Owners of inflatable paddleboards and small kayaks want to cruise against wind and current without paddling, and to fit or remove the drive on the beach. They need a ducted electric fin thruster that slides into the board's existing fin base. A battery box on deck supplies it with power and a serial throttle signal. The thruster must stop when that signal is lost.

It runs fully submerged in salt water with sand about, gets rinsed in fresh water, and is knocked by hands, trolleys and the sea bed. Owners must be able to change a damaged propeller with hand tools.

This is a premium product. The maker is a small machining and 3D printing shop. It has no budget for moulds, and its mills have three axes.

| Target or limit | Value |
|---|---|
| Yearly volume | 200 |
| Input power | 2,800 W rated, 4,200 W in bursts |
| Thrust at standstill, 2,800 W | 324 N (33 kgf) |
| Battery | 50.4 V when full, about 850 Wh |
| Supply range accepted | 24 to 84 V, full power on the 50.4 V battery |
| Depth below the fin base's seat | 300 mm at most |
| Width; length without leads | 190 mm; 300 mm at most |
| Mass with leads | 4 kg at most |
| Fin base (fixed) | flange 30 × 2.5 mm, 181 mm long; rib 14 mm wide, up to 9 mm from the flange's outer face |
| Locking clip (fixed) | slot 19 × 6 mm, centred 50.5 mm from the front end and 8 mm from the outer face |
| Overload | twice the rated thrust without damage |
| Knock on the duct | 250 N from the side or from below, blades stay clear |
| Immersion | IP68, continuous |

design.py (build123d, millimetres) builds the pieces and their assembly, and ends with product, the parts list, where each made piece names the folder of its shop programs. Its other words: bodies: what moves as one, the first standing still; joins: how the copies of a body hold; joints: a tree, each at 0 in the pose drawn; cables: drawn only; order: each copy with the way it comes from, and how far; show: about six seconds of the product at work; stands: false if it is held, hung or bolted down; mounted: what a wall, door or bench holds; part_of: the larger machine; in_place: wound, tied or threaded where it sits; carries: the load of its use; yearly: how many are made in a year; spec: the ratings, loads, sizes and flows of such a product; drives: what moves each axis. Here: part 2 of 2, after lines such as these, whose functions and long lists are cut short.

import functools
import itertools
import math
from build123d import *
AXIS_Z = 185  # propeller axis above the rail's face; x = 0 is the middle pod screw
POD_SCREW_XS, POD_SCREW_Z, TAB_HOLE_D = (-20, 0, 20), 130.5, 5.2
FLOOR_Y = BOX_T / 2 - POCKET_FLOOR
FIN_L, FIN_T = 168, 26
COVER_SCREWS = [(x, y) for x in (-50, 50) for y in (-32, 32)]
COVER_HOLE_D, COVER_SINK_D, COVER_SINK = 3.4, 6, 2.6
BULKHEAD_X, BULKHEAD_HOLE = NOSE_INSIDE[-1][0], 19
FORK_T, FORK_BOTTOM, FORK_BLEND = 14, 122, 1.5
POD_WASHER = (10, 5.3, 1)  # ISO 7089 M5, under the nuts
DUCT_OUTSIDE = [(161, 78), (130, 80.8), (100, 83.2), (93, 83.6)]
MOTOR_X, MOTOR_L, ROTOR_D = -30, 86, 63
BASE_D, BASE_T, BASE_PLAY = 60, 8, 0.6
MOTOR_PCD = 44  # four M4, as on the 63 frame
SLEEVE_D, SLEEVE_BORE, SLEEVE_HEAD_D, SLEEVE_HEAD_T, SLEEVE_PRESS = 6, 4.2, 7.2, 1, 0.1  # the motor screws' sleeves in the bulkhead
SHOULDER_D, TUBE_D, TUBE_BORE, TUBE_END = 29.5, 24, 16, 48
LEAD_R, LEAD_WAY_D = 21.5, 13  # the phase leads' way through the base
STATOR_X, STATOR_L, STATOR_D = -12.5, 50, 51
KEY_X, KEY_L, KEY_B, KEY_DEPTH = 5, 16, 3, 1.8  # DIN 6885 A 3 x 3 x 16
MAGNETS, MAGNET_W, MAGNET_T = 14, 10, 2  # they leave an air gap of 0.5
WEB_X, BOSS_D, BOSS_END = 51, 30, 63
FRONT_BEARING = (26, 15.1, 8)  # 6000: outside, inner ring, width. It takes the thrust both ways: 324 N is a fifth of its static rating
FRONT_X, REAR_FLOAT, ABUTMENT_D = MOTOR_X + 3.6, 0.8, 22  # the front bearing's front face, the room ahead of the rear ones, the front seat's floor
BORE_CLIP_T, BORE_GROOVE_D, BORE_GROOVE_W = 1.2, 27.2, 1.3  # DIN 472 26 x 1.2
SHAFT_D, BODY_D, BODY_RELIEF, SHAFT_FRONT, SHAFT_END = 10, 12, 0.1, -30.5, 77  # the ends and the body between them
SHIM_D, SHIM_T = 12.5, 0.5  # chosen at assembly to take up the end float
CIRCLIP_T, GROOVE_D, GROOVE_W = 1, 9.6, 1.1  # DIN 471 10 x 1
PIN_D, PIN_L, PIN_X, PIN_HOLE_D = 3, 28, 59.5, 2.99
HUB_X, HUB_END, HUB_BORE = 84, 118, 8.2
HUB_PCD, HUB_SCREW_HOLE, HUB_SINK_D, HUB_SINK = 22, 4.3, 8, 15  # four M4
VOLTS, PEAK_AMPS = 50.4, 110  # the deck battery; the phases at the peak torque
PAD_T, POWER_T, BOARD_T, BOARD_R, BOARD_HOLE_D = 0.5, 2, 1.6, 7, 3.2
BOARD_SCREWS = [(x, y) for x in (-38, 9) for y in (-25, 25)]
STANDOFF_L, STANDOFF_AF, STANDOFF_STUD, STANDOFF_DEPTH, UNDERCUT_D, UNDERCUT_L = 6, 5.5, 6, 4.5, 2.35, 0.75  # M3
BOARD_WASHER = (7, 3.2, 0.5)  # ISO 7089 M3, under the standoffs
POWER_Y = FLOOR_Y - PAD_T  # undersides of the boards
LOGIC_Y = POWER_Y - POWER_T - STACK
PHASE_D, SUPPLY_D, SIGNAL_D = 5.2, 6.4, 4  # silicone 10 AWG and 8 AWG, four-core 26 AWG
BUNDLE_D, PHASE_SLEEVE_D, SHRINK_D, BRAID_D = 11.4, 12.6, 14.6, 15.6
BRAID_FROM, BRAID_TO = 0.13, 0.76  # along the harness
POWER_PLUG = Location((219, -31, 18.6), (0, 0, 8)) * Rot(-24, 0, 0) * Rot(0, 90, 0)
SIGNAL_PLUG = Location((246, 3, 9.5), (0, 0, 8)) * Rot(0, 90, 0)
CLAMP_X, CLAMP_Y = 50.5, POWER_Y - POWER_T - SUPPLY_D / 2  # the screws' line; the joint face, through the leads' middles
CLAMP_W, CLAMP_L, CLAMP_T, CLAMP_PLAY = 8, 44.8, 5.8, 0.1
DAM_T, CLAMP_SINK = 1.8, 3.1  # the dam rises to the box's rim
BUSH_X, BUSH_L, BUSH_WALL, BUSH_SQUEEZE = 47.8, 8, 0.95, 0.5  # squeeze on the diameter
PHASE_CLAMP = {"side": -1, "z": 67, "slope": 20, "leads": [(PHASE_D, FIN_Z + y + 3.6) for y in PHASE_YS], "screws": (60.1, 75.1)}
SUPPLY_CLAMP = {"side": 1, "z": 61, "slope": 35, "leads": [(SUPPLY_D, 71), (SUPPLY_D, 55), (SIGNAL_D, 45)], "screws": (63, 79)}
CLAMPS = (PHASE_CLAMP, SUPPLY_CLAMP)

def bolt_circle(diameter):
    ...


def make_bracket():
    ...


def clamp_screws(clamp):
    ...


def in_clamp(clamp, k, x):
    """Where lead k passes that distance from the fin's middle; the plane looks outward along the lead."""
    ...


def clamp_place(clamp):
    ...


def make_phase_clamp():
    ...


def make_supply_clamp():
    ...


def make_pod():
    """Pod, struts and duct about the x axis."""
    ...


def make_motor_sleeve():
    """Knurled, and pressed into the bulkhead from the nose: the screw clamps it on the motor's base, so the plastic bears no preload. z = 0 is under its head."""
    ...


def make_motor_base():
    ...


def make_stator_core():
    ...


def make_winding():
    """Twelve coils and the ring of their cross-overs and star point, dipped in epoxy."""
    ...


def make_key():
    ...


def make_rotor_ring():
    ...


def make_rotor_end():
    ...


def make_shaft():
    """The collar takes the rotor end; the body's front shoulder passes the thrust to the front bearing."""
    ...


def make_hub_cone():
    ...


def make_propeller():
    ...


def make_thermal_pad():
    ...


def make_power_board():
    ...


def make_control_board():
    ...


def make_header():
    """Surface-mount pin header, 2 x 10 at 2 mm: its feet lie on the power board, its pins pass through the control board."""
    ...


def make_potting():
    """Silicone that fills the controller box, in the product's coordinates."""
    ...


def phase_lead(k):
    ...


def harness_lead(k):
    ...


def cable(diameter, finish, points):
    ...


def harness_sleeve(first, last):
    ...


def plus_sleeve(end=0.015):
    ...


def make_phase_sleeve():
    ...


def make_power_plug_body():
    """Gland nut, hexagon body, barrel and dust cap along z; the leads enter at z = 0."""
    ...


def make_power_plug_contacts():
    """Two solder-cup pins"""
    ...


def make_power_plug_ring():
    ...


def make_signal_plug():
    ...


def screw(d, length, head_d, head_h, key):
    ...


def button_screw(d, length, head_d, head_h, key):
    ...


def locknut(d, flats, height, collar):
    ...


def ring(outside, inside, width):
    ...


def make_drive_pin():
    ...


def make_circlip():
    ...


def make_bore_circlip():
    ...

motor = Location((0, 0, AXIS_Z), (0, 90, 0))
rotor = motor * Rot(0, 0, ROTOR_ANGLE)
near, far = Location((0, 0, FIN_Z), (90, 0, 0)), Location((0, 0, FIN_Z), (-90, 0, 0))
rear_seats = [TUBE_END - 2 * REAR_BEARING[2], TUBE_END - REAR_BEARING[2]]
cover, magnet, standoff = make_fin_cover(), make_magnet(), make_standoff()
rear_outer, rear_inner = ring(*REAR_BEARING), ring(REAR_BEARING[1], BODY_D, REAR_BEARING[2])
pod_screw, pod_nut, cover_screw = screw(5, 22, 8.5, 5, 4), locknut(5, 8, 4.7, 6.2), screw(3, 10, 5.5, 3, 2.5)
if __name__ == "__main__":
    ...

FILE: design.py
    motor_screw, hub_screw, board_screw = screw(4, 16, 7, 4, 3), screw(4, 50, 7, 4, 3), button_screw(3, 5, 5.7, 1.65, 2)
    motor_sleeve, clamp_screw = make_motor_sleeve(), screw(3, 8, 5.5, 3, 2.5)
    phase_bush, supply_bush, signal_bush = (ring(d + 2 * BUSH_WALL, d, BUSH_L) for d in (PHASE_D, SUPPLY_D, SIGNAL_D))
    pod_washer, board_washer = ring(*POD_WASHER), ring(*BOARD_WASHER)
    assembly = Compound(children=[
        Location() * make_bracket(),  # Bracket-1
        *[side * cover for side in (near, far)],  # Fin cover
        *[side * Pos(x, y, FIN_T / 2 - COVER_SINK) * cover_screw for side in (near, far) for x, y in COVER_SCREWS],  # Cover screw
        Location((0, 0, AXIS_Z)) * make_pod(),  # Pod-1
        *[Location((x, -FORK_T / 2, POD_SCREW_Z), (90, 0, 0)) * pod_screw for x in POD_SCREW_XS],  # Pod screw
        *[Location((x, FORK_T / 2, POD_SCREW_Z), (-90, 0, 0)) * pod_washer for x in POD_SCREW_XS],  # Pod washer
        *[Location((x, FORK_T / 2 + POD_WASHER[2], POD_SCREW_Z), (-90, 0, 0)) * pod_nut for x in POD_SCREW_XS],  # Pod nut
        motor * make_motor_base(),  # Motor base-1
        *[motor * Pos(x, y, BULKHEAD_X) * motor_sleeve for x, y in bolt_circle(MOTOR_PCD)],  # Motor sleeve
        *[motor * Location((x, y, BULKHEAD_X - SLEEVE_HEAD_T), (180, 0, 0)) * motor_screw for x, y in bolt_circle(MOTOR_PCD)],  # Motor screw
        motor * Location((TUBE_D / 2 - KEY_DEPTH, 0, KEY_X), (0, 90, 0)) * make_key(),  # Stator key-1
        motor * Pos(LEAD_R, 0, MOTOR_X) * ring(LEAD_WAY_D, BUNDLE_D, BASE_T + 1),  # Lead bush-1
        motor * make_stator_core(),  # Stator core-1
        motor * make_winding(),  # Winding-1
        motor * Pos(0, 0, FRONT_X - BORE_CLIP_T) * make_bore_circlip(),  # Bore circlip-1
        motor * Pos(0, 0, FRONT_X) * ring(*FRONT_BEARING),  # Front bearing outer ring-1
        rotor * Pos(0, 0, FRONT_X) * ring(FRONT_BEARING[1], SHAFT_D, FRONT_BEARING[2]),  # Front bearing inner ring-1
        *[motor * Pos(0, 0, z) * rear_outer for z in rear_seats],  # Rear bearing outer ring
        *[rotor * Pos(0, 0, z) * rear_inner for z in rear_seats],  # Rear bearing inner ring
        rotor * make_shaft(),  # Shaft-1
        rotor * Pos(0, 0, FRONT_X - SHIM_T) * ring(SHIM_D, SHAFT_D + 0.1, SHIM_T),  # Shim-1
        rotor * Pos(0, 0, FRONT_X - SHIM_T - CIRCLIP_T) * make_circlip(),  # Circlip-1
        rotor * make_rotor_end(),  # Rotor end-1
        rotor * make_rotor_ring(),  # Rotor ring-1
        *[rotor * Rot(0, 0, k * 360 / MAGNETS) * magnet for k in range(MAGNETS)],  # Magnet
        rotor * Location((-PIN_L / 2, 0, PIN_X), (0, 90, 0)) * make_drive_pin(),  # Drive pin-1
        rotor * Pos(0, 0, BOSS_END) * ring(16, 8.4, 1.6),  # Shaft washer-1
        rotor * Pos(0, 0, BOSS_END + 1.6) * locknut(8, 13, 6.8, 9.2),  # Shaft nut-1
        rotor * make_hub_cone(),  # Hub cone-1
        rotor * make_propeller(),  # Propeller-1
        *[rotor * Pos(x, y, HUB_END - HUB_SINK) * hub_screw for x, y in bolt_circle(HUB_PCD)],  # Hub screw
        near * Pos(0, 0, -FLOOR_Y) * make_thermal_pad(),  # Thermal pad-1
        near * Pos(0, 0, -POWER_Y) * make_power_board(),  # Power board-1
        near * Pos(0, 0, POWER_T - POWER_Y) * make_header(),  # Board header-1
        *[near * Pos(x, y, POWER_T - POWER_Y) * board_washer for x, y in BOARD_SCREWS],  # Board washer
        *[near * Pos(x, y, -LOGIC_Y - STANDOFF_L) * standoff for x, y in BOARD_SCREWS],  # Standoff
        near * Pos(0, 0, -LOGIC_Y) * make_control_board(),  # Control board-1
        *[near * Pos(x, y, BOARD_T - LOGIC_Y) * board_screw for x, y in BOARD_SCREWS],  # Board screw
        Location() * make_potting(),  # Potting-1
        clamp_place(PHASE_CLAMP) * make_phase_clamp(),  # Phase clamp-1
        clamp_place(SUPPLY_CLAMP) * make_supply_clamp(),  # Supply clamp-1
        *[Location((x, CLAMP_Y - CLAMP_T + CLAMP_SINK, z), (90, 0, 0)) * clamp_screw for clamp in CLAMPS for x, z in clamp_screws(clamp)],  # Clamp screw
        *[in_clamp(PHASE_CLAMP, k, BUSH_X).location * phase_bush for k in range(3)],  # Phase bush
        *[in_clamp(SUPPLY_CLAMP, k, BUSH_X).location * supply_bush for k in range(2)],  # Supply bush
        in_clamp(SUPPLY_CLAMP, 2, BUSH_X).location * signal_bush,  # Signal bush-1
        Location() * make_phase_sleeve(),  # Phase sleeve-1
        POWER_PLUG * make_power_plug_body(),  # Power plug body-1
        POWER_PLUG * make_power_plug_contacts(),  # Power plug contacts-1
        POWER_PLUG * make_power_plug_ring(),  # Power plug ring-1
        SIGNAL_PLUG * make_signal_plug(),  # Signal plug-1
    ])


def copies(name, count):
    return [f"{name}-{k + 1}" for k in range(count)]


THRUST = 324  # N: 33 kgf at 2800 W
RATED_TORQUE, PEAK_TORQUE = 6.5, 8.7  # N m
FORE, AFT, NEAR, FAR = [-1, 0, 0], [1, 0, 0], [0, -1, 0], [0, 1, 0]
ANODISED = {"material": "aluminium 6061-T6", "finish": "black anodised"}
STAINLESS = {"finish": "stainless steel"}
SILICONE = {"material": "silicone", "finish": "black rubber"}
POWER_PLUG_NAME = "circular power plug M25, 2 pins, 100 V 90 A, IP68, with gland and dust cap"

product = {
    "name": "Ducted fin thruster 2800 W",
    "yearly": 200,
    "pieces": {
        "Bracket": {"folder": "bracket", **ANODISED},
        "Fin cover": {"folder": "fin_cover", **ANODISED},
        "Pod": {"folder": "pod", "material": "PA12", "finish": "black paint"},
        "Motor base": {"folder": "motor_base", **ANODISED},
        "Motor sleeve": {"folder": "motor_sleeve", "material": "stainless steel 316", **STAINLESS},
        "Rotor ring": {"folder": "rotor_ring", "material": "stainless steel 430", **STAINLESS},  # ferritic, so it carries the magnets' flux and needs no paint
        "Rotor end": {"folder": "rotor_end", **ANODISED},
        "Shaft": {"folder": "shaft", "material": "stainless steel 316", **STAINLESS},
        "Hub cone": {"folder": "hub_cone", **ANODISED},
        "Propeller": {"folder": "propeller", **ANODISED},
        "Phase clamp": {"folder": "phase_clamp", **ANODISED},
        "Supply clamp": {"folder": "supply_clamp", **ANODISED},
        "Thermal pad": {"folder": "thermal_pad", "material": "silicone", "finish": "light blue rubber"},  # ceramic-filled, 3 W/m K
        "Power board": {"folder": "power_board", "material": "FR4", "finish": "green plastic"},
        "Control board": {"folder": "control_board", "material": "FR4", "finish": "green plastic"},
        "Stator core": {"bought": "laminated stator core 51 x 50, 12 slots, epoxy-coated", "material": "electrical steel M270-35A", "finish": "#4d6b3c paint", "grams": 362},
        "Winding": {"bought": "enamelled copper wire, wound in star for 120 rpm/V and dipped in black epoxy", "material": "copper", "finish": "black paint", "grams": 158},
        "Magnet": {"bought": "arc magnet NdFeB N42SH 50 x 10 x 2, nickel-plated", "finish": "nickel", "grams": 7.4},
        "Lead bush": {"bought": "silicone tube 11 x 13, cut 9 long", **SILICONE, "grams": 0.4},
        "Phase bush": {"bought": "silicone tube 5 x 7, cut 8 long", **SILICONE, "grams": 0.17},
        "Supply bush": {"bought": "silicone tube 6 x 8, cut 8 long", **SILICONE, "grams": 0.2},
        "Signal bush": {"bought": "silicone tube 4 x 6, cut 8 long", **SILICONE, "grams": 0.14},
        "Stator key": {"bought": "parallel key DIN6885 A 3 x 3 x 16, stainless", "material": "stainless steel 316", **STAINLESS, "grams": 1.1},
        # The bearings are stainless 2RS with marine grease, and go in with anti-corrosion paste on their bare aluminium seats; each is drawn as two plain rings
        "Front bearing outer ring": {"bought": "BEARING 6000", **STAINLESS},  # ordered with clearance C3, as both its rings are pressed
        "Front bearing inner ring": {"bought": "BEARING 6000", **STAINLESS},
        "Rear bearing outer ring": {"bought": "BEARING 6801", **STAINLESS},
        "Rear bearing inner ring": {"bought": "BEARING 6801", **STAINLESS},
        "Shim": {"bought": "shim ring 10 x 12.5 x 0.5, stainless", "material": "stainless steel 316", **STAINLESS, "grams": 0.2},
        "Circlip": {"bought": "shaft circlip DIN 471 10 x 1, groove 9.6 x 1.1", "material": "stainless spring steel 301", **STAINLESS, "grams": 0.4},
        "Bore circlip": {"bought": "bore circlip DIN 472 26 x 1.2, groove 27.2 x 1.3", "material": "stainless spring steel 301", **STAINLESS, "grams": 1.6},
        "Drive pin": {"bought": "ISO2338 3x28", **STAINLESS},
        "Shaft washer": {"bought": "ISO7089 M8", **STAINLESS},
        "Shaft nut": {"bought": "ISO7040 M8", **STAINLESS},
        # All screws are A4. Hub, motor and cover screws go in with medium locking compound, which also keeps the sea out of their threads.
        # Torques: shaft nut 8 N m, hub and motor screws 2 N m, clamp and cover screws 0.8 N m. The pod screws work in shear on the plastic fork, with locknuts: 0.8 N m.
        "Hub screw": {"bought": "ISO4762 M4x50", **STAINLESS},
        "Motor screw": {"bought": "ISO4762 M4x16", **STAINLESS},
        "Pod screw": {"bought": "ISO4762 M5x22", **STAINLESS},
        "Pod washer": {"bought": "ISO7089 M5", **STAINLESS},
        "Pod nut": {"bought": "ISO7040 M5", **STAINLESS},
        "Cover screw": {"bought": "ISO4762 M3x10", **STAINLESS},
        "Clamp screw": {"bought": "ISO4762 M3x8", **STAINLESS},
        "Board screw": {"bought": "ISO7380 M3x5", **STAINLESS},
        "Board washer": {"bought": "ISO7089 M3", **STAINLESS},
        "Standoff": {"bought": "male-female hexagon standoff M3 x 6 + 6, 5.5 across flats, brass", "material": "brass", "finish": "brass", "grams": 1.41,
                     "threads": [{"male": True, "d": 3, "pitch": 0.5, "from": [0, 0, -UNDERCUT_L], "to": [0, 0, -STANDOFF_STUD]},
                                 {"male": False, "d": 3, "pitch": 0.5, "from": [0, 0, STANDOFF_L], "to": [0, 0, STANDOFF_L - STANDOFF_DEPTH]}]},
        "Board header": {"bought": "board-stacking header 2 x 10, 2 mm pitch, surface-mount", "finish": "black plastic", "grams": 1.5},
        "Potting": {"bought": "clear two-part silicone potting compound, on primer", "material": "silicone", "finish": "clear", "grams": 62},
        "Phase sleeve": {"bought": "heat-shrink sleeve 12 mm", "material": "rubber", "finish": "black rubber", "grams": 2},
        "Power plug body": {"bought": POWER_PLUG_NAME, "material": "PA6", "finish": "black plastic", "grams": 37},
        "Power plug contacts": {"bought": POWER_PLUG_NAME, "material": "brass", "finish": "brass", "grams": 3},
        "Power plug ring": {"bought": POWER_PLUG_NAME, "material": "PA6", "finish": "#1f5fc4 plastic", "grams": 6},
        "Signal plug": {"bought": "circular signal plug SP13, 4 pins, 5 A, IP68", "material": "PA6", "finish": "#4f9bd8 plastic", "grams": 12},
    },
    "bodies": {
        "frame": ["Bracket-1"],
        "rotor": ["Shaft-1", "Shim-1", "Circlip-1", "Front bearing inner ring-1", *copies("Rear bearing inner ring", 2), "Rotor end-1", "Rotor ring-1", *copies("Magnet", MAGNETS),
                  "Drive pin-1", "Shaft washer-1", "Shaft nut-1", "Hub cone-1", "Propeller-1", *copies("Hub screw", 4)],
    },
    "joints": [{"name": "propeller", "type": "hinge", "on": "frame", "moves": "rotor", "at": [STATOR_X + STATOR_L / 2, 0, AXIS_Z], "axis": FORE}],
    # 120 rpm/V gives 0.08 N m/A: 82 A in the phases at rated power, 110 A at the peak; 3,600 rpm
    "drives": [{"joint": "propeller", "by": ["Stator core-1", "Magnet-1"], "rated": RATED_TORQUE, "peak": PEAK_TORQUE, "speed": 21600, "brake": False}],
    "joins": [
        ["Stator core-1", "Motor base-1", "glue"], ["Winding-1", "Stator core-1", "glue"], ["Lead bush-1", "Motor base-1", "glue"],
        ["Front bearing outer ring-1", "Motor base-1", "press"], ["Bore circlip-1", "Motor base-1", "snap"],
        *[[inner, "Shaft-1", "press"] for inner in ["Front bearing inner ring-1", *copies("Rear bearing inner ring", 2)]],
        *[[sleeve, "Pod-1", "press"] for sleeve in copies("Motor sleeve", 4)],
        ["Circlip-1", "Shaft-1", "snap"], ["Rotor ring-1", "Rotor end-1", "press"],  # with retaining compound, which seals the seat
        ["Drive pin-1", "Shaft-1", "press"],  # the hub cone's bore keeps it in as well
        *[[magnet, "Rotor ring-1", "glue"] for magnet in copies("Magnet", MAGNETS)],  # the epoxy is also brushed over them against the water
        ["Board header-1", "Power board-1", "solder"], ["Board header-1", "Control board-1", "solder"], ["Potting-1", "Bracket-1", "glue"],
    ],
    # One rail: the deck battery's 50.4 V (24 to 84 V allowed), 56 A rated and 83 A peak, through the power plug and the red and black leads to the power board.
    # The power board makes 12 V, 0.3 A for its gate drivers and, through the header, for the control board, which makes 3.3 V, 0.15 A.
    # Motor: the power board's three half bridges (135 V, behind a ceramic DC link and a suppressor), through the three phase leads.
    # It runs sensorless: no encoder, brake or fan. The thermistor is on the power board.
    # Throttle and stop: UART from the deck box's receiver, through the signal plug and lead to the control board; without a signal the bridge is off. The box's switch cuts the rail.
    # The rail's fuse (100 A) and the cells' protection belong at the source, in the deck box, where they guard the leads too.
    # Each phase lead (10 AWG, 16 A/mm2 at rated power) runs unbroken from the dipped winding to its land under the potting: no joint stands in the water.
    "cables": [
        *[cable(PHASE_D, "black rubber", phase_lead(k)) for k in range(3)],
        cable(SUPPLY_D, "black rubber", harness_lead(0)),
        cable(SUPPLY_D, "#d8281e rubber", harness_lead(1)),
        cable(SIGNAL_D, "black rubber", harness_lead(2)),
        cable(SUPPLY_D + 0.5, "black rubber", plus_sleeve()),  # heat-shrink where the plus lead leaves the fin
        cable(SHRINK_D, "black rubber", harness_sleeve(0.012, BRAID_FROM)),  # heat-shrink over the three leads
        cable(BRAID_D, "black fabric", harness_sleeve(BRAID_FROM, BRAID_TO)),  # braid
        cable(SHRINK_D, "black rubber", harness_sleeve(BRAID_TO, 1)),  # heat-shrink
    ],
    "order": [
        {"put": ["Bracket-1"]},
        {"put": ["Thermal pad-1"], "from": NEAR, "travel": 30},
        {"group": "power stage", "steps": [{"put": ["Power board-1"]}, {"put": ["Board header-1"], "from": NEAR, "travel": 15}]},
        {"put": ["@power stage"], "from": NEAR, "travel": 30},
        {"put": copies("Board washer", 4), "from": NEAR, "travel": 30},
        {"put": copies("Standoff", 4), "from": NEAR, "travel": 30},
        {"group": "rotor", "steps": [
            {"put": ["Shaft-1"]},
            {"put": ["Rear bearing outer ring-2", "Rear bearing inner ring-2"], "from": FORE, "travel": 85},
            {"put": ["Rear bearing outer ring-1", "Rear bearing inner ring-1"], "from": FORE, "travel": 85},
            {"put": ["Rotor end-1"], "from": AFT, "travel": 55},
            {"put": ["Drive pin-1"], "from": FAR, "travel": 30},
            {"put": ["Shaft washer-1"], "from": AFT, "travel": 20},
            {"put": ["Shaft nut-1"], "from": AFT, "travel": 20},
            {"put": ["Rotor ring-1"], "from": FORE, "travel": 80},
            {"put": copies("Magnet", MAGNETS), "from": FORE, "travel": 80},  # the rotor is then balanced on its journals
        ]},
        {"group": "motor", "steps": [
            {"put": ["Motor base-1"]},
            {"put": ["Lead bush-1"], "from": AFT, "travel": 75},
            {"put": ["Stator key-1"], "from": [0, 0, -1], "travel": 25},
            {"group": "stator", "steps": [{"put": ["Stator core-1"]}, {"put": ["Winding-1"], "in_place": "wound"}]},
            {"put": ["@stator"], "from": AFT, "travel": 70},
            {"put": ["Front bearing outer ring-1", "Front bearing inner ring-1"], "from": FORE, "travel": 15},
            {"put": ["Bore circlip-1"], "from": FORE, "travel": 10},
            {"put": ["@rotor"], "from": AFT, "travel": 90},
            {"put": ["Shim-1"], "from": FORE, "travel": 10},
            {"put": ["Circlip-1"], "from": FORE, "travel": 10},
        ]},
        {"group": "drive", "steps": [
            {"put": ["Pod-1"]},
            {"put": copies("Motor sleeve", 4), "from": FORE, "travel": 70},
            {"put": ["@motor"], "from": AFT, "travel": 200},  # its leads first: their curved way leads them out under the nose
            {"put": copies("Motor screw", 4), "from": FORE, "travel": 80},
            {"put": ["Phase sleeve-1"], "in_place": "threaded"},  # over the leads' free ends
        ]},
        {"put": ["@drive"], "from": [0, 0, 1], "travel": 45},
        {"put": copies("Pod screw", 3), "from": NEAR, "travel": 30},
        {"put": copies("Pod washer", 3), "from": FAR, "travel": 15},
        {"put": copies("Pod nut", 3), "from": FAR, "travel": 15},
        {"put": copies("Phase bush", 3), "from": NEAR, "travel": 25},  # on their leads, which are now soldered to the power board
        {"put": copies("Supply bush", 2), "from": NEAR, "travel": 25},
        {"put": ["Control board-1"], "from": NEAR, "travel": 25},
        {"put": copies("Board screw", 4), "from": NEAR, "travel": 25},
        {"put": ["Signal bush-1"], "from": NEAR, "travel": 25},
        {"put": ["Phase clamp-1", "Supply clamp-1"], "from": NEAR, "travel": 25},  # bedded in silicone sealant
        {"put": copies("Clamp screw", 4), "from": NEAR, "travel": 25},
        {"put": ["Potting-1"], "in_place": "poured"},  # on its side, after a trial run
        {"put": ["Fin cover-1"], "from": NEAR, "travel": 25},
        {"put": ["Fin cover-2"], "from": FAR, "travel": 25},
        {"put": copies("Cover screw", 8)[:4], "from": NEAR, "travel": 20},
        {"put": copies("Cover screw", 8)[4:], "from": FAR, "travel": 20},
        {"put": ["Hub cone-1"], "from": AFT, "travel": 110},
        {"put": ["Propeller-1"], "from": AFT, "travel": 85},
        {"put": copies("Hub screw", 4), "from": AFT, "travel": 110},
        {"put": ["Power plug body-1", "Power plug contacts-1", "Power plug ring-1"], "from": AFT, "travel": 50},
        {"put": ["Signal plug-1"], "from": FAR, "travel": 30},
    ],
    "show": [
        {"move": {"propeller": 360}, "seconds": 1.5},
        {"move": {"propeller": 2520}, "seconds": 3, "steady": True},
        {"move": {"propeller": 2880}, "seconds": 1.5},
    ],
    "spec": {
        "grams": 2900,
        "volts": VOLTS, "watts": 2800, "ip": 68,
        "loads": [
            {"on": "Pod-1", "newtons": 2 * THRUST, "way": FORE, "at": [MOTOR_X, 0, AXIS_Z]},
            {"on": "Pod-1", "newtons": 250, "way": FAR, "at": [DUCT_OUTSIDE[1][0], -DUCT_OUTSIDE[1][1], AXIS_Z]},  # a hand or a knock on the duct's side
            {"joint": "propeller", "newton_metres": PEAK_TORQUE},
        ],
    },
    "carries": [{"on": ["Propeller-1"], "newtons": THRUST, "way": FORE}],
    "stands": False, "mounted": ["Bracket-1"], "part_of": "paddleboard",
}
